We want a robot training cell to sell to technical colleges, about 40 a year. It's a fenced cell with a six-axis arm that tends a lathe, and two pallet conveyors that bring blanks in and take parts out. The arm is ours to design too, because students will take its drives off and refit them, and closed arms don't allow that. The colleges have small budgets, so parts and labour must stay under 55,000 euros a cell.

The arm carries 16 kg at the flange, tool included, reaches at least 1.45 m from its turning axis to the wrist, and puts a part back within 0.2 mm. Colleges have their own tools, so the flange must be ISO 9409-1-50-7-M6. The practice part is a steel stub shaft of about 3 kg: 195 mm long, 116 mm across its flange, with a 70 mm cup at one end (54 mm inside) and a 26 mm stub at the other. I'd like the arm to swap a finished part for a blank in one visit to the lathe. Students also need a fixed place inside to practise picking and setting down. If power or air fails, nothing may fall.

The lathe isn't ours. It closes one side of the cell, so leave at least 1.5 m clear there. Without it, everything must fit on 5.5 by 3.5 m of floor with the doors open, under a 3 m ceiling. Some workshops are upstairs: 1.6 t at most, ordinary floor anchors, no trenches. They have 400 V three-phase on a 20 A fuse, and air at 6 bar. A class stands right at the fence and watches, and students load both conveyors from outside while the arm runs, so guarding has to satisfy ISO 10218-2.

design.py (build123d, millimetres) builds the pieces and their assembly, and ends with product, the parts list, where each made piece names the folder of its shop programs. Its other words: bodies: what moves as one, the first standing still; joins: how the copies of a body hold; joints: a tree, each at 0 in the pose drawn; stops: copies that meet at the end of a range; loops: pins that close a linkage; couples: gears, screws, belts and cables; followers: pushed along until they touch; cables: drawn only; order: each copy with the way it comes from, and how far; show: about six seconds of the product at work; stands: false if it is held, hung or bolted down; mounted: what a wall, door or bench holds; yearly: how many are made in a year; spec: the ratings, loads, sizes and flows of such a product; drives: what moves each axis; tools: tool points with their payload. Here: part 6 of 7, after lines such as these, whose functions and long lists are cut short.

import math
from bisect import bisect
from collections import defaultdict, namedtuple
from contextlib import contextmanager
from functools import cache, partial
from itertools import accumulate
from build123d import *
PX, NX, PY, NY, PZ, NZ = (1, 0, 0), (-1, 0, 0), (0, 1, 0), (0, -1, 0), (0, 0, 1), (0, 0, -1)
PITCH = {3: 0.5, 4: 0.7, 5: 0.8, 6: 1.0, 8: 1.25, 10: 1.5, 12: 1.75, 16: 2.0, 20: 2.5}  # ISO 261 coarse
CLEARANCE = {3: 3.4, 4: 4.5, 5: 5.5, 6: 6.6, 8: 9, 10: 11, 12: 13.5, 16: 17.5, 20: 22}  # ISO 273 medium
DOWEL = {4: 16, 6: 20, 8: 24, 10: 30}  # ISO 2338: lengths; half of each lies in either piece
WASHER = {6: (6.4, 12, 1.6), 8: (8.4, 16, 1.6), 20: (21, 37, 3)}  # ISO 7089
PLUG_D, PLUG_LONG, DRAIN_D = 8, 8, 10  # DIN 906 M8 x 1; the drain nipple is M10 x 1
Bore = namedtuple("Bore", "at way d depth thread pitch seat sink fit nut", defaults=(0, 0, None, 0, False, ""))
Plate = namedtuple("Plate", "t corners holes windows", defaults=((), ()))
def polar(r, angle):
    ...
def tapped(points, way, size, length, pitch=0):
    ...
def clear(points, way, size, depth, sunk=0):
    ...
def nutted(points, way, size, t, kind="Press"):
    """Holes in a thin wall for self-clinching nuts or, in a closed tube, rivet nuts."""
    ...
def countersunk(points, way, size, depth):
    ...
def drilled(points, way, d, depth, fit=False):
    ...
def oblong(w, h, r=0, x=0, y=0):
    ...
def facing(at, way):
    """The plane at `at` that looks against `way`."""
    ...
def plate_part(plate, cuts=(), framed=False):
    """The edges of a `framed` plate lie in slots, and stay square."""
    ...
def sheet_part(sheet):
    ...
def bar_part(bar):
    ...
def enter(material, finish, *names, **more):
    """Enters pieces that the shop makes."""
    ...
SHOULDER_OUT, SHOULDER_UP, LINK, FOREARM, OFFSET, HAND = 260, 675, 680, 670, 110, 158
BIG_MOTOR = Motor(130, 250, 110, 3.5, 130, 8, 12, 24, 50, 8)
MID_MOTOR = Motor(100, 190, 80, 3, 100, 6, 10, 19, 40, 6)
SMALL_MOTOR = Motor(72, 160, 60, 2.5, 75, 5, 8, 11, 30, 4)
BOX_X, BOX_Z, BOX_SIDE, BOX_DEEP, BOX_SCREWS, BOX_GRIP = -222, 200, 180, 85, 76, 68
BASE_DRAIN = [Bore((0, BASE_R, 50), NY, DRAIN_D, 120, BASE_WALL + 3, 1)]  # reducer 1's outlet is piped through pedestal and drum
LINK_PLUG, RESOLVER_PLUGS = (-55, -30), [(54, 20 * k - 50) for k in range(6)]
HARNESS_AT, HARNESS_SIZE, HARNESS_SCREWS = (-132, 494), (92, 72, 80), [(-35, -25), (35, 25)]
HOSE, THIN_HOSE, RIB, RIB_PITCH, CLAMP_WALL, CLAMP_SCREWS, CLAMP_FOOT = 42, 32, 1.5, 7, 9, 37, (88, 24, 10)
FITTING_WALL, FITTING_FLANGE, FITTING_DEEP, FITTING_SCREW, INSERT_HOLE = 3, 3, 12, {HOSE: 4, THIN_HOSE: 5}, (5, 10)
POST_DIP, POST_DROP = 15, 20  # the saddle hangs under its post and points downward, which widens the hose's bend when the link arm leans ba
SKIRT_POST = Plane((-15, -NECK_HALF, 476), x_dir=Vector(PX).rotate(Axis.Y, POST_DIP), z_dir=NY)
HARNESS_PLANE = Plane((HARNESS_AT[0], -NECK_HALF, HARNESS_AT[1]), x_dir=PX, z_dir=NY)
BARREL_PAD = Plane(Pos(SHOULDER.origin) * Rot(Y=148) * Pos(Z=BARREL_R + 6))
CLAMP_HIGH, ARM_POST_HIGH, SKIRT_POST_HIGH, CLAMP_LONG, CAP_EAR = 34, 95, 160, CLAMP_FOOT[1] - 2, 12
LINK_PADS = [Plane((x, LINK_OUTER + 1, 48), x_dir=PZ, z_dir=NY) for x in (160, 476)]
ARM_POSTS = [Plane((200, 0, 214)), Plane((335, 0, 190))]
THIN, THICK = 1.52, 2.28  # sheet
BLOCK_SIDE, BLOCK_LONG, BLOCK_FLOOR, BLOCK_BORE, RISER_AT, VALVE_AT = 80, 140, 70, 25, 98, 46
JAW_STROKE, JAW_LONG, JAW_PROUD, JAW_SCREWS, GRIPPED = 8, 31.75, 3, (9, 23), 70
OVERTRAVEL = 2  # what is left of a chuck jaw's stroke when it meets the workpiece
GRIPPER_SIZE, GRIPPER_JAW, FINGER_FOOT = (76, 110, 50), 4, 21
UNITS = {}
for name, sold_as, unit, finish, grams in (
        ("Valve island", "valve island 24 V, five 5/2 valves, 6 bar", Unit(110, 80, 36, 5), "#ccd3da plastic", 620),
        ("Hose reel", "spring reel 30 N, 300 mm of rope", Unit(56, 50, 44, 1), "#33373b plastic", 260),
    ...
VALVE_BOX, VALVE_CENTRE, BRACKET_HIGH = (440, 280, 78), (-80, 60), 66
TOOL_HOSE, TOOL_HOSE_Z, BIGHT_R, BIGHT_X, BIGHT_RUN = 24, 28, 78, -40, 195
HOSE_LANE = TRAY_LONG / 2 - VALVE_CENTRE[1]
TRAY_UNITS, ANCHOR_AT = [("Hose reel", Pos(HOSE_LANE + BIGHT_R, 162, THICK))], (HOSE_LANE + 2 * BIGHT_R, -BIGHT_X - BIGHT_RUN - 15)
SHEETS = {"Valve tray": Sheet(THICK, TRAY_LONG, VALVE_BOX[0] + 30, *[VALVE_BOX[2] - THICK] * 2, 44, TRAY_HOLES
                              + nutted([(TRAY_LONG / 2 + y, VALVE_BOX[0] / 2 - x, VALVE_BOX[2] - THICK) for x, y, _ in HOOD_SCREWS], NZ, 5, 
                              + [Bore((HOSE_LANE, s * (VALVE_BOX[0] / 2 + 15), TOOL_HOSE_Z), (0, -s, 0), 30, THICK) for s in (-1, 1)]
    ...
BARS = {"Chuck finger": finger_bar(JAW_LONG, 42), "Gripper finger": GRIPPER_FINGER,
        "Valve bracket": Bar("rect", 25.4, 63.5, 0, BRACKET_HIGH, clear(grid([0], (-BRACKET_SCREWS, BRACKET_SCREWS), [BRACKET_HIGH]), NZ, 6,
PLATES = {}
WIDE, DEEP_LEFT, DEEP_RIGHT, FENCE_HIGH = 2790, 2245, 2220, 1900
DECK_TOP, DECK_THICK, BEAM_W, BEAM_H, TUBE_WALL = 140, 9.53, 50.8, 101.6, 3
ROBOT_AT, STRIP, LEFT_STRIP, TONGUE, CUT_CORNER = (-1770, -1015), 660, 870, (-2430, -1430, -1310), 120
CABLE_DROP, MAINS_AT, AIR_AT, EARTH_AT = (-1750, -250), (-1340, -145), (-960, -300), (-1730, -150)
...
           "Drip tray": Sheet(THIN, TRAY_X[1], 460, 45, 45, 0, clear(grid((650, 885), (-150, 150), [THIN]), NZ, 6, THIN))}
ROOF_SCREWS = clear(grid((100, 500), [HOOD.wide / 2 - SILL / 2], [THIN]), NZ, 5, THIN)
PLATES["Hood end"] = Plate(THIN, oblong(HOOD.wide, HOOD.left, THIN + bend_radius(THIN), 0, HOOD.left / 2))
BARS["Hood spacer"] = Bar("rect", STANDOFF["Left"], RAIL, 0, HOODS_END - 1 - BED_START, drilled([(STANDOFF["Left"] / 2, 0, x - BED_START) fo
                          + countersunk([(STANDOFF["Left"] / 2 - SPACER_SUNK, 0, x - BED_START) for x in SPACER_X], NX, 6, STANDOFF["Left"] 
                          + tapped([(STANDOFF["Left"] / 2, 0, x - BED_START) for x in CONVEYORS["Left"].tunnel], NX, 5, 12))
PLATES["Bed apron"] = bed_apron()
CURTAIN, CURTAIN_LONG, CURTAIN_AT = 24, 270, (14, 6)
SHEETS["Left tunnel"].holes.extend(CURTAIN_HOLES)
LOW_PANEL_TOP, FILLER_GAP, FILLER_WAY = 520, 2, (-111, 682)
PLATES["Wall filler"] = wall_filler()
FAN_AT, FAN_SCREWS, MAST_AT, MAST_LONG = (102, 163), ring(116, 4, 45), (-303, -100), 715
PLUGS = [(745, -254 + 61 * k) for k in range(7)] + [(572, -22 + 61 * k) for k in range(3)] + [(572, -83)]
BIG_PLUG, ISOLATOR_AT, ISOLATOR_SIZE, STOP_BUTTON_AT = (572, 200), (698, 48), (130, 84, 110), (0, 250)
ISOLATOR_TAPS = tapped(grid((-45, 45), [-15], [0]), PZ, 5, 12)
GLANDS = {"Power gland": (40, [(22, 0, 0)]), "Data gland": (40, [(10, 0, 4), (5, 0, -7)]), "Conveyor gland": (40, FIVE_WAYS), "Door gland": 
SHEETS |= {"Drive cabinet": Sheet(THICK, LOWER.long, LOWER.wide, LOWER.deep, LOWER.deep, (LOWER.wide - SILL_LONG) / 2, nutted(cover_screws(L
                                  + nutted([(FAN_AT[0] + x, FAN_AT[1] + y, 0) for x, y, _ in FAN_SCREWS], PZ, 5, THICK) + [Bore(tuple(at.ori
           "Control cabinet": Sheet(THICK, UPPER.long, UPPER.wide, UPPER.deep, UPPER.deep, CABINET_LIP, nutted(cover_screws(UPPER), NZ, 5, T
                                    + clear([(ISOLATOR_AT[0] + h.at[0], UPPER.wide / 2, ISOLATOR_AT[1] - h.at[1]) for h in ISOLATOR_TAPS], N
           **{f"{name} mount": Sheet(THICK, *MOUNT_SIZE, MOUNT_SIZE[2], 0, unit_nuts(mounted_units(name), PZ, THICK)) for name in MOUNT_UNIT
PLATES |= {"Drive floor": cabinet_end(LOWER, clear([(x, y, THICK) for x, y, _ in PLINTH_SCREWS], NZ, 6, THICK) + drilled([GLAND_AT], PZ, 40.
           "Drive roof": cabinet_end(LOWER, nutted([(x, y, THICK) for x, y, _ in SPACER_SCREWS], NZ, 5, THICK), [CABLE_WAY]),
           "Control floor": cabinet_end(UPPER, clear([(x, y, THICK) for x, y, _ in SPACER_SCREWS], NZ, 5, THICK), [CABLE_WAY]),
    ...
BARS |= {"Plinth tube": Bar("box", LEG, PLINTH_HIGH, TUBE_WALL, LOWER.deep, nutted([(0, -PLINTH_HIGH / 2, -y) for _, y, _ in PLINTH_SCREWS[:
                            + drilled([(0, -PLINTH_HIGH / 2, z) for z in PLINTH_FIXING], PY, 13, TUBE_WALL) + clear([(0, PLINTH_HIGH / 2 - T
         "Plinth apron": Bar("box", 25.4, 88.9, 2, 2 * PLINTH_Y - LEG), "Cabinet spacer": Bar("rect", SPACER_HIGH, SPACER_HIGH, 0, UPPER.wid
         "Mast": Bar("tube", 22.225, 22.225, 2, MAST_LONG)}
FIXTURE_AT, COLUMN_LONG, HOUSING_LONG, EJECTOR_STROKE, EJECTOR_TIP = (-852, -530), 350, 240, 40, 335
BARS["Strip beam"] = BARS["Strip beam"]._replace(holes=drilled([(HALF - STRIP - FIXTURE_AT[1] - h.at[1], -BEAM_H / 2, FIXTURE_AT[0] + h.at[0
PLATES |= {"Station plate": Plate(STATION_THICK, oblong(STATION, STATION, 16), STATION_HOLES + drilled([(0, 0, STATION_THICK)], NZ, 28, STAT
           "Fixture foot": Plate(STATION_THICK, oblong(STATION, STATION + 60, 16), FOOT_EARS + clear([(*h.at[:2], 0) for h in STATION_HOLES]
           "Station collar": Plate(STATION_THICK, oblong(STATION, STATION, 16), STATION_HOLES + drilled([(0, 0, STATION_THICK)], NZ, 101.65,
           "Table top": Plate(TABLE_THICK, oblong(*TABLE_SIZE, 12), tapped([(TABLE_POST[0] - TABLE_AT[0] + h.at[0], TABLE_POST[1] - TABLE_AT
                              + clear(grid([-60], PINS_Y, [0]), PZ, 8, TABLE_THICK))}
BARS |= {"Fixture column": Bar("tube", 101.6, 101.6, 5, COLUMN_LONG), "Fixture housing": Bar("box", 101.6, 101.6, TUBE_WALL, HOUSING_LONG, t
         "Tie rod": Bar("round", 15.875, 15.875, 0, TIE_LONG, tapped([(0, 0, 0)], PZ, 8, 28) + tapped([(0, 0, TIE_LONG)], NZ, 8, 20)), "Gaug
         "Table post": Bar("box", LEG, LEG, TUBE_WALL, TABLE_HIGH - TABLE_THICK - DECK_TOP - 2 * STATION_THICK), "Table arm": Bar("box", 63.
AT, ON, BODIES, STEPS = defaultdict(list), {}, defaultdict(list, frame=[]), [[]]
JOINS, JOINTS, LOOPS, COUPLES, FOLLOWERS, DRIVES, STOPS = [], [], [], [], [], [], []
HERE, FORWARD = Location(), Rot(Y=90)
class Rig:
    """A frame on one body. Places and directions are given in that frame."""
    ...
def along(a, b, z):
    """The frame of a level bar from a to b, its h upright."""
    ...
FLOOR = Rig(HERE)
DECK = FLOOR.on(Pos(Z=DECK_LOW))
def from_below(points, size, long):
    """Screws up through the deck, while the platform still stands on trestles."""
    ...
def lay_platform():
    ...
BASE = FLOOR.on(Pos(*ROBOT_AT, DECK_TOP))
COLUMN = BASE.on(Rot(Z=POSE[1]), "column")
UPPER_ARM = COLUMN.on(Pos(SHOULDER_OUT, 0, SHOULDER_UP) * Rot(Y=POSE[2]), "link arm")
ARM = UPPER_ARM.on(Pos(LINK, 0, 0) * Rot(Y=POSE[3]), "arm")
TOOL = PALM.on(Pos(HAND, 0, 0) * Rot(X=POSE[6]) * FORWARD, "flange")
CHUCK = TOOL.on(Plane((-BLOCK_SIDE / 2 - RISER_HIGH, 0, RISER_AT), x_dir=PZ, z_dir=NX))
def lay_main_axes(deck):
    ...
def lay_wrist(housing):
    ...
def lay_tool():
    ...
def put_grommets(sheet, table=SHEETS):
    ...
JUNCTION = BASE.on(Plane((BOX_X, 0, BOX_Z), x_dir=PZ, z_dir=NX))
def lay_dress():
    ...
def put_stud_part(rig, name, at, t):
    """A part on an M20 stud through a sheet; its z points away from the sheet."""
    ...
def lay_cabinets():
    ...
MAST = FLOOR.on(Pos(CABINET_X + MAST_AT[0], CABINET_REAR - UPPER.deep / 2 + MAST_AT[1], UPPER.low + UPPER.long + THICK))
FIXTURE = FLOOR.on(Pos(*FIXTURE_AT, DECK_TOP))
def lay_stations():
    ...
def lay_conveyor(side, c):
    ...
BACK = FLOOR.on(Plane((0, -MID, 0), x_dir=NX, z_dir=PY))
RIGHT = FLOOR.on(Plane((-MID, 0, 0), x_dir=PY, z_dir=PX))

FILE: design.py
LEFT = FLOOR.on(Plane((MID - WIDE, 0, 0), x_dir=NY, z_dir=NX))
FRONT = FLOOR.on(Plane((0, MID - DEEP_LEFT, 0), x_dir=PX, z_dir=NY))
FILLS = {"Pane": ("PC", "clear"), "Infill": ("ABS", "#9aa1ab plastic"), "Dark infill": ("ABS", "#4e4b4e plastic")}
TOPS, MEMBERS = [], []


def put_member(wall, name, box, way, travel, over=False):
    """A profile that fills box (x0, x1, y0, y1) of its wall; returns its name, frame and length. A rail may be turned over."""
    x0, x1, y0, y1 = box
    upright = x1 - x0 == SIDE
    at = Plane((x0 + MID, y0, 0), x_dir=NX if way == PX else PX, z_dir=PY) if upright else Plane((x0, y0 + MID, 0), x_dir=NY if over else PY, z_dir=PX)
    long = y1 - y0 if upright else x1 - x0
    name = profile(name or f"Rail {long:g}", long)
    wall.put(name, at, way, travel)
    MEMBERS.append((name, Plane(AT[name][-1]), long))
    if upright and y1 == POST_TOP:
        TOPS.append(wall.point(x0 + MID, y1, 0))
    return name, at, long


def put_fill(wall, kind, box, way, corners=None):
    x0, x1, y0, y1 = box
    w, h = x1 - x0 + 2 * PANE_GRIP, y1 - y0 + 2 * PANE_GRIP
    if (name := f"{kind} {w:.0f}x{h:.0f}") not in PANES:
        PANES[name] = Plate(PANE, corners or oblong(w, h, 0, w / 2, h / 2))
        enter(*FILLS[kind], name)
    wall.put(name, Pos(x0 - PANE_GRIP, y0 - PANE_GRIP, -PANE / 2), way, (h if way[1] else w) + 20)


def put_frame(wall, items, first_over=False):
    """Profiles and fills in their order. Where a profile's end meets another's side, a screw goes through the one into the other's core."""
    members = []
    for kind, box, way, *corners in items:
        if kind in FILLS:
            put_fill(wall, kind, box, way, *corners)
            continue
        new = put_member(wall, kind, box, way if members else None, 60, first_over and not members)
        for (name, at, long), (_, other, other_long) in [pair for old in members for pair in ((old, new), (new, old))]:
            for end in (other.origin, other.origin + other.z_dir * other_long):
                p = at.to_local_coords(end)
                if abs(abs(p.X) - MID) < 0.01 and MID - 0.01 < p.Z < long - MID + 0.01 and abs(at.z_dir.dot(other.z_dir)) < 0.1:
                    s, z = round(p.X / MID), round(p.Z, 1)
                    holes = drilled([(-s * MID, 0, z)], (s, 0, 0), 16, MID - SLOT_FLOOR - 1) + countersunk([(-s * SLOT_FLOOR, 0, z)], (s, 0, 0), 6, 2 * SLOT_FLOOR)
                    PROFILES[name].holes.extend(h for h in holes if h not in PROFILES[name].holes)
                    wall.on(at).screws(holes[1:], 55, "ISO10642")
        members.append(new)


def framed(x0, x1, y0, y1, stiles, inside, sill=None):
    """The items of a panel: what lies inside, then its rails and stiles."""
    return [*inside, (sill, (x0 + SIDE, x1 - SIDE, y0, y0 + SIDE), NY), (None, (x0 + SIDE, x1 - SIDE, y1 - SIDE, y1), PY), (stiles[0], (x0, x0 + SIDE, y0, y1), NX), (stiles[-1], (x1 - SIDE, x1, y0, y1), PX)]


def put_panel(wall, name, x0, x1, y0, y1, stile, mid=None, low="Infill", mullions=(), fill="Pane", way=PZ, sill=None):
    a, b, foot = x0 + SIDE, x1 - SIDE, mid + MID if mid else y0 + SIDE
    edges = [a, *[x + s * MID for x in mullions for s in (-1, 1)], b]
    inside = [(None, (a, b, mid - MID, mid + MID), PY)] if mid else []
    inside += [("Mullion", (x - MID, x + MID, foot, y1 - SIDE), PY) for x in mullions]
    inside += [(fill, (p, q, foot, y1 - SIDE), PY) for p, q in zip(edges[::2], edges[1::2])] + ([(low, (a, b, y0 + SIDE, mid - MID), NY)] if mid else [])
    items = framed(x0, x1, y0, y1, [stile], inside, sill)
    if stile == "Wall stile":  # it is lowered onto two pins, and the top channel holds it down
        pins = [(*wall.point(x, 0, 0)[:2], DECK_THICK) for x in (x0 + MID, x1 - MID)]
        DECK_HOLES.extend(drilled(pins, NZ, 6, DECK_THICK + 1, True))
        for k, (x, y, _) in enumerate(pins):
            DECK.pin(6, DOWEL[6], Pos(x, y), PZ, "Deck-1", k > 0)
    with wall.aside(name, *((PY, y1 - y0 + 20) if stile == "Wall stile" else (way, 60))):
        put_frame(wall, items if mid else [items[1], items[0], *items[2:]], bool(mullions))


def put_post(wall, x0, name="Wall post", on_deck=True):
    if on_deck:
        put_member(wall, name, (x0, x0 + SIDE, DECK_TOP, POST_TOP), PY, 20)
        return from_below([wall.point(x0 + MID, 0, -z) for z in foot_screws(name)], 6, 25)
    foot = FLOOR.on(Pos(wall.point(x0 + MID, 0, 0)[:2]) * Rot(Z=0 if wall is RIGHT else -90))
    with wall.aside(f"post {len(TOPS)}", PY, 20):
        put_member(wall, name, (x0, x0 + SIDE, POST_FOOT, POST_TOP), None, 0)
        foot.put("Post foot", HERE, NZ, 20)
        foot.screws(PLATES["Post foot"].holes[:len(POST_SCREWS)], 35, "ISO10642")


def tap_profile(point):
    """Taps the profile whose face has this point on its middle line: a smooth face, or the floor of a slot. Returns how far the thread lies under the face."""
    for name, at, long in MEMBERS:
        p = at.to_local_coords(Vector(point))
        if min(abs(p.X), abs(p.Y)) < 0.01 and abs(max(abs(p.X), abs(p.Y)) - MID) < 0.01 and 0 < p.Z < long:
            x, y, z = round(p.X / MID), round(p.Y / MID), round(p.Z, 1)
            holes = tapped([(x * SLOT_FLOOR, 0, z)], (-x, 0, 0), 6, 22) if x else [Bore((0, y * MID, z), (0, -y, 0), 6, 18, 15.5, PITCH[6])]
            PROFILES[name].holes.extend(h for h in holes if h not in PROFILES[name].holes)
            return abs(x) * (MID - SLOT_FLOOR)
    raise ValueError(point)


def tap_faces(wall, points, face=1):
    """Taps the profiles that lie under these points of the wall's outer (1) or inner face."""
    for x, y in points:
        tap_profile(wall.point(x, y, face * MID))


def onto_profiles(rig, holes, washers=False):
    """Screws through these holes into the profiles that lie behind them, by 9 to 14 mm; a washer bridges the slot under thin metal."""
    for h in holes:
        grip = h.depth - (h.seat[1] if h.seat else 0) + tap_profile(rig.point(*Vector(h.at) + Vector(h.way) * h.depth))
        rig.screws([h], next(long for long in (16, 20, 25, 30, 55) if long >= grip + WASHER[6][2] * washers + 9), "ISO10642" if h.sink else "ISO4762", washers)


def put_tie(wall, x, y, face=-1):
    plate = wall.on(Plane((x, y, face * MID), x_dir=PX, z_dir=(0, 0, face)))
    plate.put("Tie plate", HERE, PZ, 20)
    onto_profiles(plate, PLATES["Tie plate"].holes)


def put_buttons(rig, ports, inside):
    for name, h in zip(("Escape button" if inside else "Reset button", "Stop button"), ports):
        rig.put(name, Pos(*h.at), PZ, 20)


def put_button_box(rig, inside):
    rig.put("Button box", HERE, PZ, 20)
    onto_profiles(rig, BUTTON_BOX_HOLES)
    put_buttons(rig, BUTTON_PORTS, inside)


def put_door(wall, name, items, hinge_x, toward, free_x):
    """A leaf that opens outward. `toward` is 1 if it lies on the +x side of its hinges. Returns the frames of its stay's rail and bracket."""
    door, heights = wall.on(body=name), (300, 1550)
    hinges = [Plane((hinge_x, y, MID + HINGE_OUT), x_dir=(toward, 0, 0), z_dir=(0, -toward, 0)) for y in heights]
    lock_y, lock_x = 910, free_x - toward * MID
    with wall.aside(name, PZ, 70):
        put_frame(door, items)
        tap_faces(wall, [(hinge_x + s * HINGE_SCREW, y + row) for s in (-1, 1) for y in heights for row in HINGE_ROWS])
        for at in hinges:
            door.put("Hinge door leaf", at, PZ, 20)
            wall.put("Hinge post leaf", at, also=True)
            door.on(at).screws(hinge_holes(1), 16)
    for at in hinges:
        wall.on(at).screws(hinge_holes(-1), 16)
    # the lock overlaps the gap and meets its armature: outside on the right door, inside on the left door's post
    rig, other, x, face = (door, wall, lock_x, 1) if toward < 0 else (wall, door, free_x + DOOR_GAP + MID, -1)
    tap_faces(wall, [(x - h.at[0], lock_y + h.at[1]) for h in LATCH_HOLES + ARMATURE_HOLES], face)
    at = Plane((x, lock_y, face * MID), x_dir=NX, z_dir=(0, 0, face))
    lock = [other.on(at).put("Lock armature", HERE, PZ, 20)]
    other.on(at).screws(ARMATURE_HOLES, 16, "ISO10642")
    lock.append(rig.on(at).put("Door switch", HERE, PZ, 20))
    rig.on(at).screws(LATCH_HOLES, 16)
    put_buttons(rig.on(at), LATCH_PORTS, face < 0)
    wall.on(hinges[0]).joint(name, name, range=[0, DOOR_SWING])
    STOPS.append({"joint": name, "at": 0, "between": lock})
    rail = wall.on(Plane((hinge_x + toward * STAY_PIVOT, POST_TOP, -STAY_IN), x_dir=(toward, 0, 0), z_dir=PY))
    CHANNEL_WAYS.extend(clear([tuple(rail.point(*h.at)) for h in STAY_TAPS], PZ, 5, CHANNEL_WALL))
    return rail, rail.on(Rot(Z=90 + 90 * toward), name)


def put_stay(rail, bracket):
    arm = rail.on(body=f"{bracket.body} stay")
    bracket.put("Stay bracket", HERE, NY, 40)
    meeting = [rig.put(f"Stay {what}", also=True) for rig, what in ((arm, "arm"), (rail, "rail"))]
    onto_profiles(bracket, BRACKET_HOLES)
    rail.screws(clear([(*h.at[:2], CHANNEL_WALL) for h in STAY_TAPS], NZ, 5, CHANNEL_WALL), 12)
    bracket.joint(arm.body, arm.body)
    LOOPS.append({"between": [rail.body, arm.body], "at": rail.point(STAY_ARM, 0, SLIDER_Z), "axis": rail.way(PZ), "type": "slot", "along": rail.way(PX)})
    STOPS.append({"joint": bracket.body, "at": DOOR_SWING, "between": meeting})


def lay_deck_posts():
    for x in (0, FILLER_AT, 2395, WIDE - SIDE):
        put_post(BACK, x)
    put_post(BACK, SERVICE_X - MID, "Service post")
    put_post(LEFT, LEFT_STRIP - SIDE)
    put_post(RIGHT, -STRIP, "Right hinge post")
    put_panel(RIGHT, "right low panel", SIDE - STRIP, -SIDE, DECK_TOP, LOW_PANEL_TOP, "Low stile")
    from_below([RIGHT.point(x, 0, 0) for x in (SIDE + MID - STRIP, -SIDE - MID)], 6, 25)

def lay_walls():
    wall_stile, w = "Wall stile", WIDE
    put_panel(BACK, "back right panel", SIDE, SERVICE_X - MID, DECK_TOP, POST_TOP, wall_stile, 1260, "Dark infill")
    for name, y in (("Dump valve", 400), ("Air service unit", 700), ("Pendant", 1000)):
        service = BACK.on(Pos(SERVICE_X, y, MID))
        service.put(name, HERE, PZ, 20)
        onto_profiles(service, SERVICE_HOLES)
    switch = BACK.on(Pos(SERVICE_X + ISOLATOR_TAPS[0].at[1], MAIN_SWITCH_HIGH, MID) * Rot(Z=90))
    switch.put("Isolator", HERE, PZ, 20)
    switch.screws(clear([(*h.at[:2], -SIDE) for h in ISOLATOR_TAPS], PZ, 5, SIDE), 55)
    PROFILES["Service post"].holes.extend(clear([(0, -MID, MAIN_SWITCH_HIGH - DECK_TOP + h.at[0]) for h in ISOLATOR_TAPS], PY, 5, SIDE))
    put_panel(BACK, "back middle panel", 1725, 2395, DECK_TOP, POST_TOP, wall_stile, 840)
    put_panel(BACK, "back left panel", 2440, w - SIDE, DECK_TOP, POST_TOP, wall_stile, 1260)
    put_panel(LEFT, "left rear panel", SIDE, LEFT_STRIP - SIDE, DECK_TOP, POST_TOP, wall_stile, 1365, mullions=(260, 610))
    filler = RIGHT.on(Pos(Z=MID))
    put_grommets(filler.put("Wall filler", HERE, PZ, 20), PLATES)
    onto_profiles(filler, [h for h in PLATES["Wall filler"].holes if h.d < 30])


def lay_under_guard(hinge_post):
    wall, y = FLOOR.on(Plane((hinge_post + MID, 0, 0), x_dir=NY, z_dir=NX)), GUARD_LEG_AT[1]
    put_panel(wall, "under guard", round(LEG / 2 - y), DEEP_LEFT - SIDE, *UNDER_GUARD, "Guard stile", fill="Dark infill", way=NZ)
    for z in (200, 400):
        put_tie(wall, DEEP_LEFT - SIDE, z, 1)
    onto_profiles(FLOOR, [Bore((hinge_post + MID, y + LEG / 2, z), NY, CLEARANCE[6], LEG, seat=(13, LEG - TUBE_WALL)) for z in UNDER_SCREWS])
    sheet = FLOOR.on(Plane((END_GUARD_WIDE / 2 - WIDE, -LEFT_STRIP, END_GUARD[0]), x_dir=PZ, z_dir=NY))
    sheet.put("End guard", HERE, NY, 100)
    onto_profiles(sheet, SHEETS["End guard"].holes[:2], True)
    onto_profiles(sheet, SHEETS["End guard"].holes[2:])


def lay_front():
    w, hinge_post, latch_post = WIDE, LEFT_HINGE_POST, -1800
    put_post(RIGHT, -DEEP_RIGHT, "Right latch post", False)
    put_post(FRONT, hinge_post, "Left hinge post", False)
    put_post(FRONT, latch_post, "Left latch post", False)
    put_panel(RIGHT, "right window", SIDE - STRIP, -SIDE, TUNNEL_TOP["Right"] + 2, POST_TOP, "Window stile")
    put_panel(LEFT, "left window", LEFT_STRIP, DEEP_LEFT - SIDE, TUNNEL_TOP["Left"], POST_TOP, "Long window stile", sill="Window sill")
    put_panel(FRONT, "front window", -w, hinge_post, TUNNEL_TOP["Left"], POST_TOP, "Long window stile")
    for wall, x, y, face in ((RIGHT, SIDE - STRIP, 1180, -1), (LEFT, LEFT_STRIP, 1050, 1), (FRONT, hinge_post, 1050, -1)):
        put_tie(wall, x, y, face)
    # the left window is held all round: tied to the front window, screwed to the hoods below and to its channel above
    for y in (1050, 1750):
        put_tie(LEFT, DEEP_LEFT - SIDE, y, 1)
    for hood in (ON["Side hood-1"], ON["Side hood-2"]):
        under = [Plane(AT["Window sill"][0]).to_local_coords(Vector(hood.point(*h.at))) for h in ROOF_SCREWS]
        PROFILES["Window sill"].holes.extend(tapped([(-MID, 0, round(p.Z, 1)) for p in under], PX, 5, 12))
        hood.screws(ROOF_SCREWS, 10, "ISO7380", spare=12)
    lay_under_guard(hinge_post)
    for y in (1170, 1690):
        put_tie(RIGHT, -SIDE, y, 1)
    beams = {side: FLOOR.on(c.place * Pos(Z=c.high + BED_LOW - MID)) for side, c in CONVEYORS.items()}
    for side, x in BUTTON_BOX_X.items():
        put_button_box(beams[side].on(Plane((x, BEAM_Y + MID, 0), x_dir=PZ, z_dir=PY)), False)
    near = beams["Right"].on(Pos(Y=-BEAM_Y))
    put_tie(near, BEAM_PLATE_X, 0)
    for x in BEAM_PEGS_X:
        peg = near.on(Plane((x, 0, -MID), z_dir=NZ))
        peg.put("Beam peg", HERE, PZ, 20)
        onto_profiles(peg, BARS["Beam peg"].holes)
    x0, x1, m, low, top = SIDE + DOOR_GAP - DEEP_RIGHT, -STRIP - DOOR_GAP, -1632.5, 40 + SIDE, DOOR_TOP - SIDE
    fields = [((x0 + SIDE, m - MID), 905, NX, "Pane"), ((m + MID, x1 - SIDE), 860, PX, "Infill")]
    inside = [("Door mullion", (m - MID, m + MID, low, top), PY), *[(None, (*xs, y - MID, y + MID), way) for xs, y, way, _ in fields]]
    inside += [item for xs, y, way, fill in fields for item in (("Pane", (*xs, y + MID, top), way), (fill, (*xs, low, y - MID), way))]
    right_stay = put_door(RIGHT, "right door", framed(x0, x1, 40, DOOR_TOP, ("Latch stile", "Hinge stile"), inside), x1 + DOOR_GAP / 2, -1, x0)
    put_button_box(RIGHT.on(Plane((x0 + 160, fields[0][1], -MID), x_dir=PY, z_dir=NZ), "right door"), True)
    clip = RIGHT.on(Plane((CLIP_AT, DOOR_TOP - MID, -MID), x_dir=NX, z_dir=NZ), "right door")
    clip.put("Cable clip", HERE, PZ, 20)
    onto_profiles(clip, CLIP_HOLE)
    x0, x1, notch, high, mid = hinge_post + SIDE + DOOR_GAP, latch_post - DOOR_GAP, -2150, 414, 860
    a, b = x0 + SIDE, x1 - SIDE
    wide, tall, step, rise = b - a + 2 * PANE_GRIP, mid - MID - low + 2 * PANE_GRIP, notch - SIDE - a + 2 * PANE_GRIP, high + SIDE - low + PANE_GRIP + 2.5
    shape = [(0, 0), (step, 0), (step, rise, 3.5), (step + SIDE - PANE_GRIP + 1, rise, 3.5), (step + SIDE - PANE_GRIP + 1, rise - PANE_GRIP - 2.5), (wide, rise - PANE_GRIP - 2.5), (wide, tall), (0, tall)]
    items = [("Notch stile", (notch - SIDE, notch, 40, high + SIDE), PY), (None, (notch, b, high, high + SIDE), PX), ("Infill", (a, b, low, mid - MID), PY, shape), (None, (a, notch - SIDE, 40, low), NY),
             (None, (a, b, mid - MID, mid + MID), PY), ("Pane", (a, b, mid + MID, top), PY), (None, (a, b, top, DOOR_TOP), PY), ("Left door stile", (x0, a, 40, DOOR_TOP), NX), ("Short door stile", (b, x1, high, DOOR_TOP), PX)]
    left_stay = put_door(FRONT, "left door", items, x0 - DOOR_GAP / 2, 1, x1)
    half, grommets = CHANNEL_SIZE[0] / 2, []
    for name, a, b, caps in (("Right channel", (-SIDE, -3), (-SIDE, -DEEP_RIGHT - 5), (0, 1)), ("Front channel", (3 - w, half - DEEP_LEFT), (-1762, half - DEEP_LEFT), (0, 1)),
                             ("Left channel", (half - w, -3), (half - w, 2 * half - DEEP_LEFT), (0,)), ("Back channel", (2 * half - w, -half), (-SIDE - half, -half), ())):
        at, long = Plane(along(a, b, POST_TOP).location * Rot(Z=180)), math.dist(a, b)
        points = [tuple(round(v, 2) for v in at.to_local_coords(Vector(*p))) for p in TOPS]
        CHANNELS[name] = Length(long, clear([(x, CHANNEL_WALL, z) for x, _, z in points if abs(x) < half - 9 and 8 < z < long - 8], NY, 6, CHANNEL_WALL))
        enter("aluminium 6063-T6", "#c6d0d9 anodised aluminium", name)
        channel = FLOOR.put(name, at, PZ, 90)
        FLOOR.on(at).screws(CHANNELS[name].holes, 20)
        if name == "Left channel":
            rail_screws = clear([(MID - half, CHANNEL_WALL, z) for z in (1500, 2080)], NY, 6, CHANNEL_WALL)
            CHANNELS[name].holes.extend(rail_screws)
            onto_profiles(FLOOR.on(at), rail_screws, True)
        for h in CHANNEL_WAYS:
            p, inward = (at.to_local_coords(Vector(h.at) + Vector(h.way) * k) for k in (0, 1))
            if abs(inward.X) < half and 0 < inward.Z < long:
                CHANNELS[name].holes.append(h._replace(at=tuple(round(v, 2) for v in p), way=tuple(round(v) for v in inward - p)))
                grommets += [(h, channel)] * (h.d == 16)
        for end in caps:
            FLOOR.on(at).put("End cap", Pos(Z=end * long) * Rot(Y=180 * end), (0, 0, 2 * end - 1), 20, (channel, "press"))
    for x, y, toward, way in ((2 * half - w, -2 * half, 1, NY), (-SIDE - half, -2 * half, -1, NY), (2 * half - w, 2 * half - DEEP_LEFT, 1, PY)):
        angle = FLOOR.on(Plane((x + toward * ANGLE_LONG / 2, y, POST_TOP + CHANNEL_SIZE[1] / 2), x_dir=(0, 0, toward * way[1]), z_dir=way).location * Pos(-ANGLE_HIGH / 2, 0))
        for h in SHEETS["Corner angle"].holes:
            seat = angle.on(facing(h.at, h.way).offset(-THICK))
            for name, channel in CHANNELS.items():
                p = Plane(AT[name][0]).to_local_coords(seat.place.position)
                if abs(abs(p.X) - half) < 0.01 and 0 < p.Z < channel.long:
                    channel.holes.extend(nutted([tuple(round(v, 2) for v in p)], (-round(p.X / half), 0, 0), 6, CHANNEL_WALL, "Rivet"))
                    seat.put("Rivet nut M6", HERE, PZ, 16, (f"{name}-1", "crimp"))
        angle.put("Corner angle", HERE, (0, 1, 1), 30)
        angle.screws(SHEETS["Corner angle"].holes, 16)
    for h, channel in grommets:
        FLOOR.put("Grommet 16", facing(h.at, h.way).offset(-CHANNEL_WALL), h.way, 10, (channel, "snap"))
    put_stud_part(FLOOR, "Door gland", Plane((*DOOR_GLAND, POST_TOP), x_dir=PY, z_dir=NZ), CHANNEL_WALL)
    put_stay(*right_stay)
    put_stay(*left_stay)


lay_wrist(lay_main_axes(lay_platform()))
lay_tool()
lay_dress()
lay_cabinets()
lay_stations()
lay_walls()
for conveyor in CONVEYORS.items():
    lay_conveyor(*conveyor)
lay_front()


# ================================================================ cables and hoses
CABLES, BLACK, GREY, BLUE, EARTH = [], "#26272a rubber", "#6a6f76 rubber", "#3f74b5 plastic", "#9fc43a rubber"


def cable(d, finish, *points):
    """A cable through these points; one without a direction takes it from its neighbours."""
    through = []
    for k, (body, at, way) in enumerate(points):
        legs = [(Vector(b[1]) - Vector(a[1])).normalized() for a, b in zip(points[max(k - 1, 0):k + 1], points[max(k, 1):k + 2])]
        through.append([body, at, way or [round(v, 3) for v in sum(legs, Vector()).normalized()]])
    CABLES.append({"d": d, "finish": finish, "through": through})


def motor_plug(copy, m, side, back=45):
    """The last stretch into a motor's power (-1) or resolver (1) socket."""
    y, z = side * m.frame / 7, 24 - m.long
    return ON[copy].via(m.frame / 2 + 16 + back, y, z + 12), ON[copy].via(m.frame / 2 + 16, y, z, NX)


def terminal(copy, x, y, way=NZ):
    """A point on the face of a cased unit."""
    return ON[copy].via(x, y, UNITS[copy.rsplit("-", 1)[0]].high, way)


def through_gland(copy, k=0):
    """Outward, by the insert's hole k."""
    thread, ways = GLANDS[copy.rsplit("-", 1)[0]]
    return [ON[copy].via(*ways[k][1:], z, PZ) for z in (-18, 0.5 * thread + 14)]


def harness(start, lane):
    """From the junction box, through a rolling loop round the pedestal, up into the column."""
    r, s = 165 + lane, lane / 2
    loop = [BASE.via(*polar(r, a), z) for a, z in ((158, 120), (120, 70), (75, 70), (50, 160), (75, 255), (120, 275))]
    return [*start, BASE.via(BOX_X, lane, BOX_Z, PX), *loop, COLUMN.via(*polar(r, 160), 325), COLUMN.via(-160 + s / 2, lane, 420, PZ), COLUMN.via(-160 + s / 2, lane, 450, PZ)]


def lay_arm_cables():
    box, post, clamp = COLUMN.on(HARNESS_PLANE), COLUMN.on(SKIRT_POST), COLUMN.on(BARREL_PAD)
    eye, last_post, mouth = CLAMP_HIGH, ON["Column hose post-2"], HARNESS_SIZE[2] - FITTING_DEEP
    hose_end = last_post.via(-20, -POST_DROP, SKIRT_POST_HIGH, NX)
    # the corrugated hose carries the cables of motors 3 to 6
    cable(HOSE, BLACK, box.via(0, 0, mouth, PZ), box.via(0, 0, HARNESS_SIZE[2] + FITTING_FLANGE, PZ), post.via(0, -POST_DROP, SKIRT_POST_HIGH, PX), COLUMN.via(100, -262, 440, PX), COLUMN.via(240, -255, 595, PZ),
          *[UPPER_ARM.on(pad).via(0, 0, eye) for pad in LINK_PADS], UPPER_ARM.via(585, -250, 48, PX), UPPER_ARM.via(650, -290, 5), UPPER_ARM.via(528, -290, -150), ARM.via(285, -160, 30),
          ARM.via(274, 0, 10 - eye, PY), ARM.via(190, 175, 40), last_post.via(CLAMP_LONG, -POST_DROP, SKIRT_POST_HIGH, NX), hose_end)
    # the thin hose carries the valve box's bus and air; between its two lengths they run inside the link
    low, high, inlet = (ON[f"Hose fitting {THIN_HOSE}-{k}"] for k in (1, 2, 3))
    ending = lambda fitting, way: [fitting.via(0, 0, z, way) for z in (FITTING_FLANGE, -FITTING_DEEP)[::-way[2]]]
    cable(THIN_HOSE, BLACK, COLUMN.via(215, 100, 590, PY), COLUMN.via(290, 175, 545), clamp.via(0, 0, eye, NY), COLUMN.via(375, -160, 485), COLUMN.via(320, -270, 505), COLUMN.via(280, -290, 630), *ending(low, NZ))
    cable(THIN_HOSE, BLACK, *ending(high, PZ), UPPER_ARM.via(650, -262, -55), ARM.via(135, -240, 58), ARM.via(196, -150, 58), ARM.via(188, -68, 4), ARM.via(180, 0, 10 - eye, PY), ARM.via(135, 135, 60), inlet.via(0, 0, 70, NZ), *ending(inlet, NZ))
    for d, finish, z in ((8, GREY, 5), (8, BLUE, -5)):
        cable(d, finish, low.via(z, 0, -FITTING_DEEP, NZ), UPPER_ARM.via(75, -182, z, PX), UPPER_ARM.via(LINK / 2, -170, z), UPPER_ARM.via(LINK - 75, -182, z, PX), high.via(z, 0, -FITTING_DEEP, PZ))
    hood, tray = ON["Valve hood-1"], ON["Valve tray-1"]
    cable(8, GREY, inlet.via(0, 0, -FITTING_DEEP, NZ), hood.via(370, -40, 18, NX), hood.via(240, -12, 18), hood.via(205, 0, 0, NZ), hood.via(225, 0, -28), hood.via(247, -20, -28, PX))
    for y in (70, -80):
        cable(5, GREY, hood.via(247, y, -20, NX), hood.via(160, y, -20, NX))
    cable(8, BLUE, inlet.via(0, 0, -FITTING_DEEP, NZ), ARM.via(70, 80, 356, NX), ARM.via(-220, 20, 356, NX), ARM.via(-300, 0, 324, NX))
    cable(20, "#c9d0d6 plastic", ARM.via(-300, 0, 324, NX), ARM.via(-315, 0, 324, NX), ARM.via(-350, 10, 385), ARM.via(-300, 20, 450), ARM.via(-235, 10, 405, PX), hood.via(50, 50, -20, PX))
    cable(8, BLUE, hood.via(50, 20, -20, NX), hood.via(25, -5, -20), hood.via(50, -30, -20, PX))
    cable(6, BLUE, hood.via(160, 80, -12, PX), hood.via(200, 7, 0, PZ), hood.via(250, 50, 16), hood.via(322, 90, 46), ON["Silencer-1"].via(0, 0, -14, PZ))
    anchor = tray.via(ANCHOR_AT[0], ANCHOR_AT[1] - 15, TOOL_HOSE_Z, PY)
    for x, y, port in ((197, 0, 20), (205, 8, 35), (213, 0, -30), (205, -8, -45)):  # two lines each to chuck and gripper
        cable(4, BLUE, hood.via(160, port, -25, PX), hood.via(x, y, 0, PZ), hood.via(x + 50, y - 60, 14, PX), hood.via(400, y - 96, 14, PX), hood.via(430, y / 2 - 96, 32, PZ), anchor)
    # The hose slides through the posts' eyes: 465 mm of it stand beyond the last one, and 855 with the bight paid out; all of axis 5 needs 700.
    # As with any such dress, the program keeps axes 4 and 6 from winding it up; their ranges are the bare arm's.
    bight = [tray.via(HOSE_LANE + BIGHT_R + x, -BIGHT_X + y, TOOL_HOSE_Z, way) for x, y, way in ((BIGHT_R, 0, PY), (0, BIGHT_R, NX), (-BIGHT_R, 0, NY))]
    cable(TOOL_HOSE, BLACK, anchor, *bight, tray.via(HOSE_LANE, -VALVE_BOX[0] / 2 - 15, TOOL_HOSE_Z, NY), *[ARM.on(p).via(0, 0, ARM_POST_HIGH, PX) for p in ARM_POSTS],
          ARM.via(490, 30, 275), ARM.via(600, 130, 300), CHUCK.via(0, 60, 30, NY))
    cable(2, GREY, ON["Hose reel-1"].via(0, -UNITS["Hose reel"].wide / 2 + 1, TOOL_HOSE_Z - THICK, NY), tray.via(HOSE_LANE + BIGHT_R, BIGHT_R - BIGHT_X, TOOL_HOSE_Z, NY))
    # the lines of gripper and chuck each pass their holding valve
    cable(6, BLUE, CHUCK.via(0, 60, 30, PY), CHUCK.via(-25, 85, 0), TOOL.via(-55, 66, VALVE_AT, PX), TOOL.via(-18, 66, VALVE_AT, PX))
    cable(6, BLUE, TOOL.via(0, 66, VALVE_AT + 18, PZ), TOOL.via(0, 85, BLOCK_LONG - 5, PZ), TOOL.via(0, GRIPPER_SIZE[1] / 2, BLOCK_LONG + 25, NY))
    cable(4, GREY, CHUCK.via(0, 60, 30, PY), CHUCK.via(-55, 62, 20), CHUCK.via(-75, 0, 10), CHUCK.via(-65, -60, -10), TOOL.via(-31, -65, VALVE_AT, PX))
    cable(4, GREY, TOOL.via(-31, -85, VALVE_AT, NX), CHUCK.via(-25, -92, 15), CHUCK.via(0, -60, 30, PY))
    # motors 1 and 2 have cables of their own; those of motors 3 to 6 come out of the hose
    board, data = ON["Resolver board-1"], ON["Base socket-1"]
    power = [ON["Power socket-1"].via(0, 0, -12, NZ), JUNCTION.via(-5, 35, 20)]
    leads, bundle = [board.via(*p, 8, PZ) for p in RESOLVER_PLUGS], JUNCTION.via(25, -10, 25, NZ)
    signal = lambda k: [leads[k], JUNCTION.via(25, 24 - 10 * k, 25)] if k < 2 else [bundle]
    for lead in leads[2:]:
        cable(4, GREY, lead, bundle)
    for side, d, finish, start in ((-1, 10, BLACK, lambda k: power), (1, 7, GREY, signal)):
        cable(d, finish, *harness(start(0), 6 * side - 20), COLUMN.via(-150, 19 * side, 580), *motor_plug("Big motor case-1", BIG_MOTOR, side, 40))
        cable(d, finish, *harness(start(1), 6 * side + 20), COLUMN.via(-140 + 6 * side, 45, 550), COLUMN.via(-120, 85, 625 + 6 * side), COLUMN.via(-30, 130, 680 + 6 * side), *motor_plug("Big motor case-2", BIG_MOTOR, side, 90))
        cable(2 * d - 4, finish, *harness(start(2), 8 * side)[:-1], COLUMN.via(-150 + 8 * side, -20, 480), box.via(8 * side, 0, 0, PZ), box.via(0, 0, mouth, PZ))
        cable(d - 2, finish, hose_end, *motor_plug("Mid motor case-1", MID_MOTOR, side))
        for k in (1, 2, 3):
            cable(d - 3, finish, hose_end, ARM.via(-170, 165, 130 + 8 * side), *motor_plug(f"Small motor case-{k}", SMALL_MOTOR, side, 35))
    cable(6, BLACK, ON["Tube fitting-1"].via(0, 0, 12, PZ), BASE.via(15, 25, 110), BASE.via(0, 85, BASE_DRAIN[0].at[2], PY), ON["Drain nipple-1"].via(0, 0, -PLUG_LONG - 12, PZ))  # reducer 1's spent grease
    cable(6, GREY, data.via(0, 0, -14, NZ), JUNCTION.via(-48, 52, 45), board.via(*LINK_PLUG, 8, NZ))
    for start, finish, lane in ((ON["Air coupling-1"], BLUE, 30), (data, GREY, -30)):
        cable(8, finish, *harness([start.via(0, 0, -14, NZ), JUNCTION.via(-20, 45, 35)], lane), COLUMN.via(-85, 69.5, 500 + lane / 5, PX), COLUMN.via(70, 69.5, 520 + lane / 5, PX), COLUMN.via(90, 45, 610, PZ), COLUMN.via(130, 30, 665, PX), COLUMN.via(180, 60, 620), COLUMN.via(215, 100, 590, PY))

def into_housing(copy, end):
    """Wires the two buttons of a lock or a button box, and returns the last stretch of its cable, which enters at this end."""
    (_, long, high), ports = (LATCH_SIZE, LATCH_PORTS) if copy.startswith("Door") else (BUTTON_BOX, BUTTON_PORTS)
    mouth, middle = (ON[copy].via(WIRE_WAY[0], y, WIRE_WAY[1], (0, -end, 0)) for y in (end * long / 2, 0))
    for port in ports:
        cable(5, GREY, ON[copy].via(WIRE_WAY[0], 0, WIRE_WAY[1]), ON[copy].via(*port.at[:2], high - 16.5))
    return mouth, middle


def lay_cell_cables():
    at = FLOOR.via
    rise = lambda x, y: [at(x, y, 915, PZ), at(x, y, 1030, PZ)]
    fall = lambda x, y: [at(x, y, 1030, NZ), at(x, y, 915, NZ)]
    isolator = lambda dz, way: at(-1022, -202, 1697 + dz, way)
    main, x = lambda y, way: ON["Isolator-2"].via(-ISOLATOR_SIZE[0] / 2, y, 55, way), ON["Isolator-2"].point(0, 0, 0)[0]
    cable(22, BLACK, at(x + 20, 600, 11, NY), at(x + 20, 240, 11, NY), at(x + 20, 130, 120, PZ), at(x + 20, 130, 1140, PZ), main(20, PX))
    cable(22, BLACK, main(-20, NX), at(x - 20, 130, 1140, NZ), at(x - 20, 130, 130, NZ), at(x - 100, 60, 11), at(-1225, -95, 11), at(*MAINS_AT, DECK_TOP, PZ), at(*MAINS_AT, 290, PZ))
    cable(14, BLACK, at(*MAINS_AT, 290, PZ), at(-1350, -110, 450), *rise(-1370, -145), at(-1300, -55, 1270), at(-1130, -70, 1600), isolator(-7, PX))
    # protective earth: from the mains cable to the bar, which also bonds its cabinet, and on to the studs of both backs, the lower cabinet and the deck
    bar, stud = lambda x, way=PZ: terminal("Earth bar-1", x, 0, way), lambda k, way=NZ: ON[f"Earth stud-{k}"].via(0, 0, 9, way)
    cable(4, EARTH, isolator(0, NX), at(-1120, -100, 1620), at(-1250, -60, 1300), bar(25, NZ))
    cable(4, EARTH, bar(0), at(-1345, -110, 1185), at(-1370, -45, 1180), at(-1480, -45, 1150), stud(4))
    cable(4, EARTH, bar(-25), at(-1352, -140, 1060), *fall(-1352, -165), at(-1400, -100, 600), stud(2))
    cable(4, EARTH, stud(2, PZ), at(-1500, -90, 400), stud(3))
    cable(5, EARTH, stud(2, PZ), at(-1560, -225, 310), *through_gland("Data gland-1", 1), at(-1740, -215, 250), stud(1))
    cable(12, BLACK, isolator(7, NX), at(-1110, -130, 1650), at(-1060, -45, 1330), terminal("Power supply-1", 40, 70))
    for d, finish, a, b in ((12, BLACK, ("Power supply-1", -40, -70), ("Safety relay-1", -35, 45)), (8, BLACK, ("Safety relay-1", -35, -45), ("Inverter-1", 50, -40)),
                            (6, GREY, ("Power supply-1", 40, 20), ("PLC-1", -40, 60)), (6, GREY, ("PLC-1", 30, -140), ("Safety relay-1", 30, 45)), (6, GREY, ("Robot control-1", 60, 45), ("Servo drives-1", 60, -125)),
                            (6, GREY, ("PLC-1", -20, -140), ("Inverter-1", 50, 40))):
        first, last = terminal(*a, PZ), terminal(*b)
        cable(d, finish, first, at((first[1][0] + last[1][0]) / 2, max(first[1][1], last[1][1]) + 32, (first[1][2] + last[1][2]) / 2), last)
    cable(12, BLACK, terminal("Safety relay-1", -35, 0, PZ), at(-1440, -45, 1270), at(-1350, -70, 1120), *fall(-1350, -145), at(-1330, -125, 850), terminal("Servo drives-1", 110, -75))
    cable(6, GREY, terminal("PLC-1", -40, -100, PZ), at(-1335, -60, 1250), *fall(-1335, -170), at(-1420, -130, 870), terminal("Robot control-1", 130, 45))
    # the pendant's stop and enabling switch go on from the safety board to the relay, and the relay's state comes back, by two channels each
    cable(7, GREY, terminal("Safety relay-1", 0, 45, PZ), at(-1455, -62, 1290), at(-1395, -62, 1100), *fall(-1372, -135), at(-1440, -120, 880), terminal("Robot control-1", 130, -45))
    cable(5, GREY, terminal("Power supply-1", -40, -20, PZ), at(-1260, -60, 1070), *fall(-1305, -140), at(-1240, -110, 520), at(-1190, -330, 370), ON["Fan-1"].via(0, 0, -38, PZ))
    cable(5, GREY, terminal("Safety relay-1", 30, 0, PZ), at(-1430, -55, 1460), at(-1200, -70, 1460), ON["Stop button-1"].via(0, 0, -14, PZ))
    cable(6, GREY, terminal("PLC-1", 40, -100, PZ), at(-1400, -55, 1490), at(-1600, -190, 1660), MAST.via(0, 0, -20, PZ), MAST.via(0, 0, BED + MAST_LONG, PZ))
    for k, copy in enumerate([f"Plug-{n + 1}" for n in range(len(PLUGS))] + ["Big plug-1"]):
        cable(5, GREY, terminal("PLC-1", 50, 22 * k - 120, PZ), at(-1350 + 20 * k, -70, 1490), ON[copy].via(0, 0, -70), ON[copy].via(0, 0, -14, PZ))
    # to the arm's base
    for d, finish, start, y, way_out, end in ((22, BLACK, terminal("Servo drives-1", -130, -75, PZ), -330, "Power gland-2", ON["Power socket-1"].via(0, 0, 112, NZ)),
                                              (10, GREY, terminal("Robot control-1", -130, -45, PZ), -250, "Data gland-1", ON["Base socket-1"].via(0, 0, 48, NZ))):
        cable(d, finish, start, at(start[1][0] - 20, -105, 470), at(-1560, y + 30, 345), *through_gland(way_out), at(-1840 - (y + 330), y - 110, 140 + d / 2 + 10), at(-2015 - (y + 330) / 2, -630, 200), end)
    window = lambda dx, way: at(CABLE_DROP[0] + dx, CABLE_DROP[1], DECK_TOP, way)
    # air: from the shop's line through the service unit and the dump valve to a tee under the deck
    service, tee = ON["Air service unit-1"].via, at(-1080, -230, 6, NY)
    cable(10, BLUE, at(-890, 500, 5, NY), at(-890, 90, 5, NY), at(-890, 30, 100, PZ), at(-890, 30, 640, PZ), service(-30, 10, 30, PX))
    dump = ON["Dump valve-1"].via
    cable(10, BLUE, service(30, 10, 30, PX), at(-1080, 30, 640, NZ), at(-1080, 30, 470, NZ), dump(30, 10, 30, NX))
    cable(10, BLUE, dump(-30, 10, 30, NX), at(-915, 30, 360, NZ), at(-915, 30, 70, NZ), at(-940, -30, 6, NY), at(-1050, -160, 6), tee)
    cable(8, BLUE, tee, at(-1020, -295, 20), at(*AIR_AT, DECK_TOP, PZ), at(-950, -330, 490), terminal("Valve island-3", -30, 16))
    cable(10, BLUE, tee, at(-1200, -290, 6, NX), at(-1660, -250, 6, NX), window(-20, PZ), at(-1900, -420, 230), at(-2055, -740, 330), ON["Air coupling-1"].via(0, 0, 40, NZ))
    for z, y in ((25, 16), (105, -16)):
        cable(6, BLUE, terminal("Valve island-3", -45, y, PZ), at(-965, -530 + y, 700), ON["Ejector barrel-1"].via(-30, y / 2, z, PX))
    cable(4, GREY, terminal("Valve island-3", 45, 0, PZ), at(-975, -530, 700), ON["Ejector barrel-1"].via(-30, 0, 65, PX))
    # to the fixture and the conveyors
    inverter = lambda y, x: [terminal("Inverter-1", -50, y, PZ), at(-1400, -45, 1060), *fall(x, -180), at(x, -110, 700)]
    plc = lambda y, x: [terminal("PLC-1", -50, y, PZ), at(-1320, -50, 1200), *fall(x, -160), at(x + 10, -90, 700)]
    right_bed, left_bed = (FLOOR.on(c.place * Pos(Z=c.high)).via for c in CONVEYORS.values())
    right = lambda k: [at(-1120, -150, 335 + 6 * k), *through_gland("Conveyor gland-2", k)]
    under_deck = lambda dy: [at(-1900, -420 + dy, 6), at(-2520 + dy, -1050, 6), at(-2680 + dy, -1290, 10)]
    left = lambda k, dy: [at(-1560, -150, 335 + 6 * k), *through_gland("Conveyor gland-1", k), window(dy + 10, NZ), *under_deck(dy)]
    # each has its lane through the wall's grommet and along the drive case
    lane = lambda y, z: [right_bed(x, y, z, PX) for x in (-50, 370, 770)]
    gearmotor_box = lambda k: ON[f"Gearmotor-{k}"].via(270, -72, 60, NX)
    cable(5, GREY, *plc(20, -1310), *right(1), at(-940, -330, 520), terminal("Valve island-3", 30, 16))
    cable(9, BLACK, *inverter(40, -1320), *right(0), at(-760, -200, 155), at(-470, -130, 420), *lane(195, -107), right_bed(890, 110, -235), right_bed(920, 0, -245), right_bed(915, -72, -195), gearmotor_box(1))
    cable(9, BLACK, *inverter(-40, -1360), *left(0, 0), at(-2698, -1400, 400), gearmotor_box(2))
    to_right = lambda dy: [at(-760, -160 + dy, 150), at(-465, -160 + 4 * dy, 400)]
    exits = (right(2), right(3), left(1, -8)[:-3], left(2, 8)[:-3])
    runs = ([*to_right(-8), right_bed(-101, 0, -200)], [*to_right(8), *lane(196, -99.5), right_bed(900, 150, -58), right_bed(1100, 100, -58, PX), right_bed(1250, -110, -85)],
            [*under_deck(-8), left_bed(960, -170, -350), left_bed(880, -192, -95, NX), left_bed(-40, -192, -95, NX)], [*under_deck(8), left_bed(997, -150, -350)])
    beside = lambda points: [[body, [x + 5, y + 5, z + 5], way] for body, (x, y, z), way in points]
    for k, (c, bed, end) in enumerate((c, bed, end) for c, bed in zip(CONVEYORS.values(), (right_bed, left_bed)) for end in (0, 1)):
        into_stop = lambda y: [bed(sensor_holes(c)[end], STOP_Y + y, BED_LOW - 15, PZ), bed(sensor_holes(c)[end], STOP_Y + y, -RAIL, PZ), ON[f"Pallet stop-{k + 1}"].via(-STOP_SIZE[0] / 2, y, 14, PX)]
        cable(5, GREY, *plc(40 + 20 * k, -1332 - 7 * k), *exits[k], *runs[k], *into_stop(-3.5))
        start = [terminal("Valve island-3", 0, 32 - 16 * (k + (k > 1)), PZ), at(-975 + 6 * k, -360, 490)]
        down = [at(AIR_AT[0] + 8 * k - 20, AIR_AT[1] - 14, DECK_TOP, NZ), at(-1060, -340 - 6 * k, 6, NX), at(-1800, -390 - 6 * k, 6, NX), *beside(runs[k][1:])]
        cable(4, BLUE, *start, *(down if k > 1 else [at(-880, -230 - 6 * k, 200), *beside(runs[k])]), *into_stop(3.5))
    # to the pendant and the dump valve, by the rear edge of the deck
    for k, (d, start, dy, end) in enumerate(((10, terminal("Robot control-1", -130, 45, PZ), 5, ON["Pendant-1"].via(-130, -55, 25, PY)), (5, terminal("Safety relay-1", -35, 20, PZ), -5, dump(-15, 10, 92, NZ)))):
        way_down = [at(-1430, -50, 1240), at(-1400, -45, 1060), *fall(-1362, -150), at(-1300, -110, 480)] if d < 8 else [at(-1300, -130, 450)]
        cable(d, GREY, start, *way_down, at(-1110, -230 + dy, 330), *through_gland("Data gland-2", k), at(-945, -255 + dy, 260), at(AIR_AT[0] + 2 * dy, AIR_AT[1] + 14, DECK_TOP, NZ), at(-900 + 2 * dy, -200, 8, PY),
              at(-865 + 2 * dy, -20, 8, PY), at(-865 + 2 * dy, 70 - 8 * dy, 110, PZ), at(-865 + 2 * dy, 70 - 8 * dy, 330, PZ), end)
    # to the guard locks and the buttons, along the top channels
    top, z = lambda x: [at(x, -70, 1700), at(x, ENTRY_Y, 1800, PZ), at(x, ENTRY_Y, 1845, PZ), at(x, -CHANNEL_SIZE[0], ENTRY_WAY, PY)], CHANNEL_RUN
    door, (left_entry, right_entry) = Rig(HERE, "right door").via, (x for x, _ in ENTRIES.values())
    cable(6, GREY, terminal("Safety relay-1", 40, 40, PZ), at(-1430, -55, 1450), *top(right_entry), at(-1120, -35, z, PX), at(-80, -35, z, PX), at(-40, -90, z, NY), at(DOOR_GLAND[0], DOOR_GLAND[1] + 50, z + 12, NY), *through_gland("Door gland-1"),
          at(DOOR_GLAND[0], DOOR_GLAND[1], 1680, NZ), door(-58, -752, 1610, NY), door(-53, -786, 1680, PZ), ON["Cable clip-1"].via(*CLIP_CABLE, PY), door(-44, -815, DOOR_TOP + 5, (0.4, -0.9, 0)), door(-22, -870, DOOR_TOP + 5, NY),
          door(-22, -2154, DOOR_TOP + 5, NY), door(-22, -2168, DOOR_TOP - 10, NZ), door(-22, -2168, 1180, NZ), door(-22, -2172.5, 1130, NZ), door(10, -2172.5, 1090, (0.7, 0, -0.7)), *into_housing("Door switch-1", -1))
    cable(4, GREY, door(-22, -2172.5, 1130, NZ), door(-22, -2172.5, 990, NZ), door(-52, -2172.5, 950, (-0.7, 0, -0.7)), door(-65, -2135, 907), *into_housing("Button box-3", -1))
    cable(6, GREY, terminal("Safety relay-1", 40, -40, PZ), *top(left_entry), at(-1610, -35, z, NX), at(-2720, -35, z, NX), at(-2755, -90, z, NY), at(-2755, -2175, z, NY), at(-2700, -2215, z, PX), at(-1825, -2222, z, PX),
          at(-1794, -2222, POST_TOP, NZ), at(-1794, -2222, 1190, NZ), at(-1802.5, -2222, 1150, NZ), at(-1802.5, -2192, 1100), *into_housing("Door switch-2", 1))
    to_left = lambda k, y: [*left(k, 8 * k - 20), left_bed(990, y - 100, -400), left_bed(900, y, -110, NX), left_bed(280, y, -102, NX)]
    sender, receiver = (ON[f"Curtain bar-{k}"].via for k in (1, 2))
    to_curtain = [*to_left(4, 192), left_bed(-40, 192, -108, NX), left_bed(-130, 175, -142, NX), left_bed(-225, 228, -115), left_bed(-243, 272, -45, PZ), receiver(6, 0, CURTAIN_LONG, NZ)]
    for dx, run in ((0, [*to_left(3, 205), left_bed(170, 250, -62), *into_housing("Button box-1", 1)]), (8, [*right(4), *to_right(0), *lane(205, -102), right_bed(950, 250, -56, PX), *into_housing("Button box-2", -1)]), (-8, to_curtain)):
        cable(5, GREY, terminal("Safety relay-1", -35, dx - 28, PZ), at(dx - 1468, -50, 1240), at(dx - 1415, -45, 1060), *fall(-1375 + 4 * (dx < 0), abs(dx) - 173 + 8 * (dx < 0)), at(-1310, -90, 700), *run)
    cable(4, GREY, sender(-6, 0, CURTAIN_LONG, PZ), left_bed(-243, -205, -30), left_bed(-240, -175, -48), left_bed(-215, -100, -45, PY), left_bed(-215, 100, -45, PY), left_bed(-240, 175, -48), left_bed(-243, 245, -35),
          receiver(6, -6, CURTAIN_LONG, NZ))


lay_arm_cables()
lay_cell_cables()

def arm_at(*angles):
    return {f"axis {n + 1}": angle for n, angle in enumerate(angles)}


def belts_at(share):
    return {f"{side.lower()} wheel": round(share * math.floor(math.degrees((c.stops[1] - (PALLET_SIDE + PAWL_D) / 2 - c.pallet) / LANE) + 0.1), 1) for side, c in CONVEYORS.items()}


def pawls_at(level):
    return {f"{side.lower()} stop 2": level for side in CONVEYORS}


CLEAR, TURNED, NEAR = arm_at(-25, -14, -16, 0, 15, 0), arm_at(-95, -28, -16, -60, -8, -100), arm_at(-150, -18, -28.5, -84, -8.5, -109)
PLUNGE = [arm_at(-158.06, *angles) for angles in ((-6.69, -30.73, -80.62, -7.83, -118.55), (-3.96, -26.01, -78.39, -9.19, -126.2), (-2.59, -24.33, -77.53, -9.82, -129.3), (-1.11, -22.81, -76.72, -10.49, -132.34))]
SHOW = [{"move": {**CLEAR, **belts_at(0.25), **pawls_at(-PAWL_STROKE), "ejector": EJECTOR_STROKE, "gripper jaw 1": JAW_STROKE}, "seconds": 0.9}, {"move": {**TURNED, **belts_at(0.5)}, "seconds": 0.9},
        {"move": {**NEAR, **belts_at(0.75), **pawls_at(0), "ejector": 0}, "seconds": 0.9}, {"move": {**PLUNGE[0], **belts_at(1)}, "seconds": 0.9},
        *[{"move": pose, "seconds": 0.15} for pose in PLUNGE[1:]], {"move": {"chuck jaw 1": JAW_STROKE - OVERTRAVEL}, "seconds": 0.2}, {"move": {"chuck jaw 1": 0}, "seconds": 0.2},
        *[{"move": pose, "seconds": 0.15} for pose in PLUNGE[-2::-1]], {"move": NEAR, "seconds": 0.3}, {"move": {**TURNED, **pawls_at(-PAWL_STROKE)}, "seconds": 0.5}, {"move": CLEAR, "seconds": 0.6},
        {"move": {**arm_at(0, 0, 0, 0, 0, 0), "gripper jaw 1": 0}, "seconds": 0.4}]


# ================================================================ pieces cut from bar, profile, plate and sheet
@cache
def make_valve_tray():
    return sheet_part(SHEETS["Valve tray"])


@cache
def make_valve_hood():
    return sheet_part(SHEETS["Valve hood"])


@cache
def make_chuck_finger():
    return bar_part(BARS["Chuck finger"])


@cache
def make_valve_bracket():
    return bar_part(BARS["Valve bracket"])


@cache
def make_deck():
    return plate_part(PLATES["Deck"])


@cache
def make_robot_pad():
    return plate_part(PLATES["Robot pad"])


@cache
def make_foot_plate():
    return plate_part(PLATES["Foot plate"])


@cache
def make_long_foot_plate():
    return plate_part(PLATES["Long foot plate"])
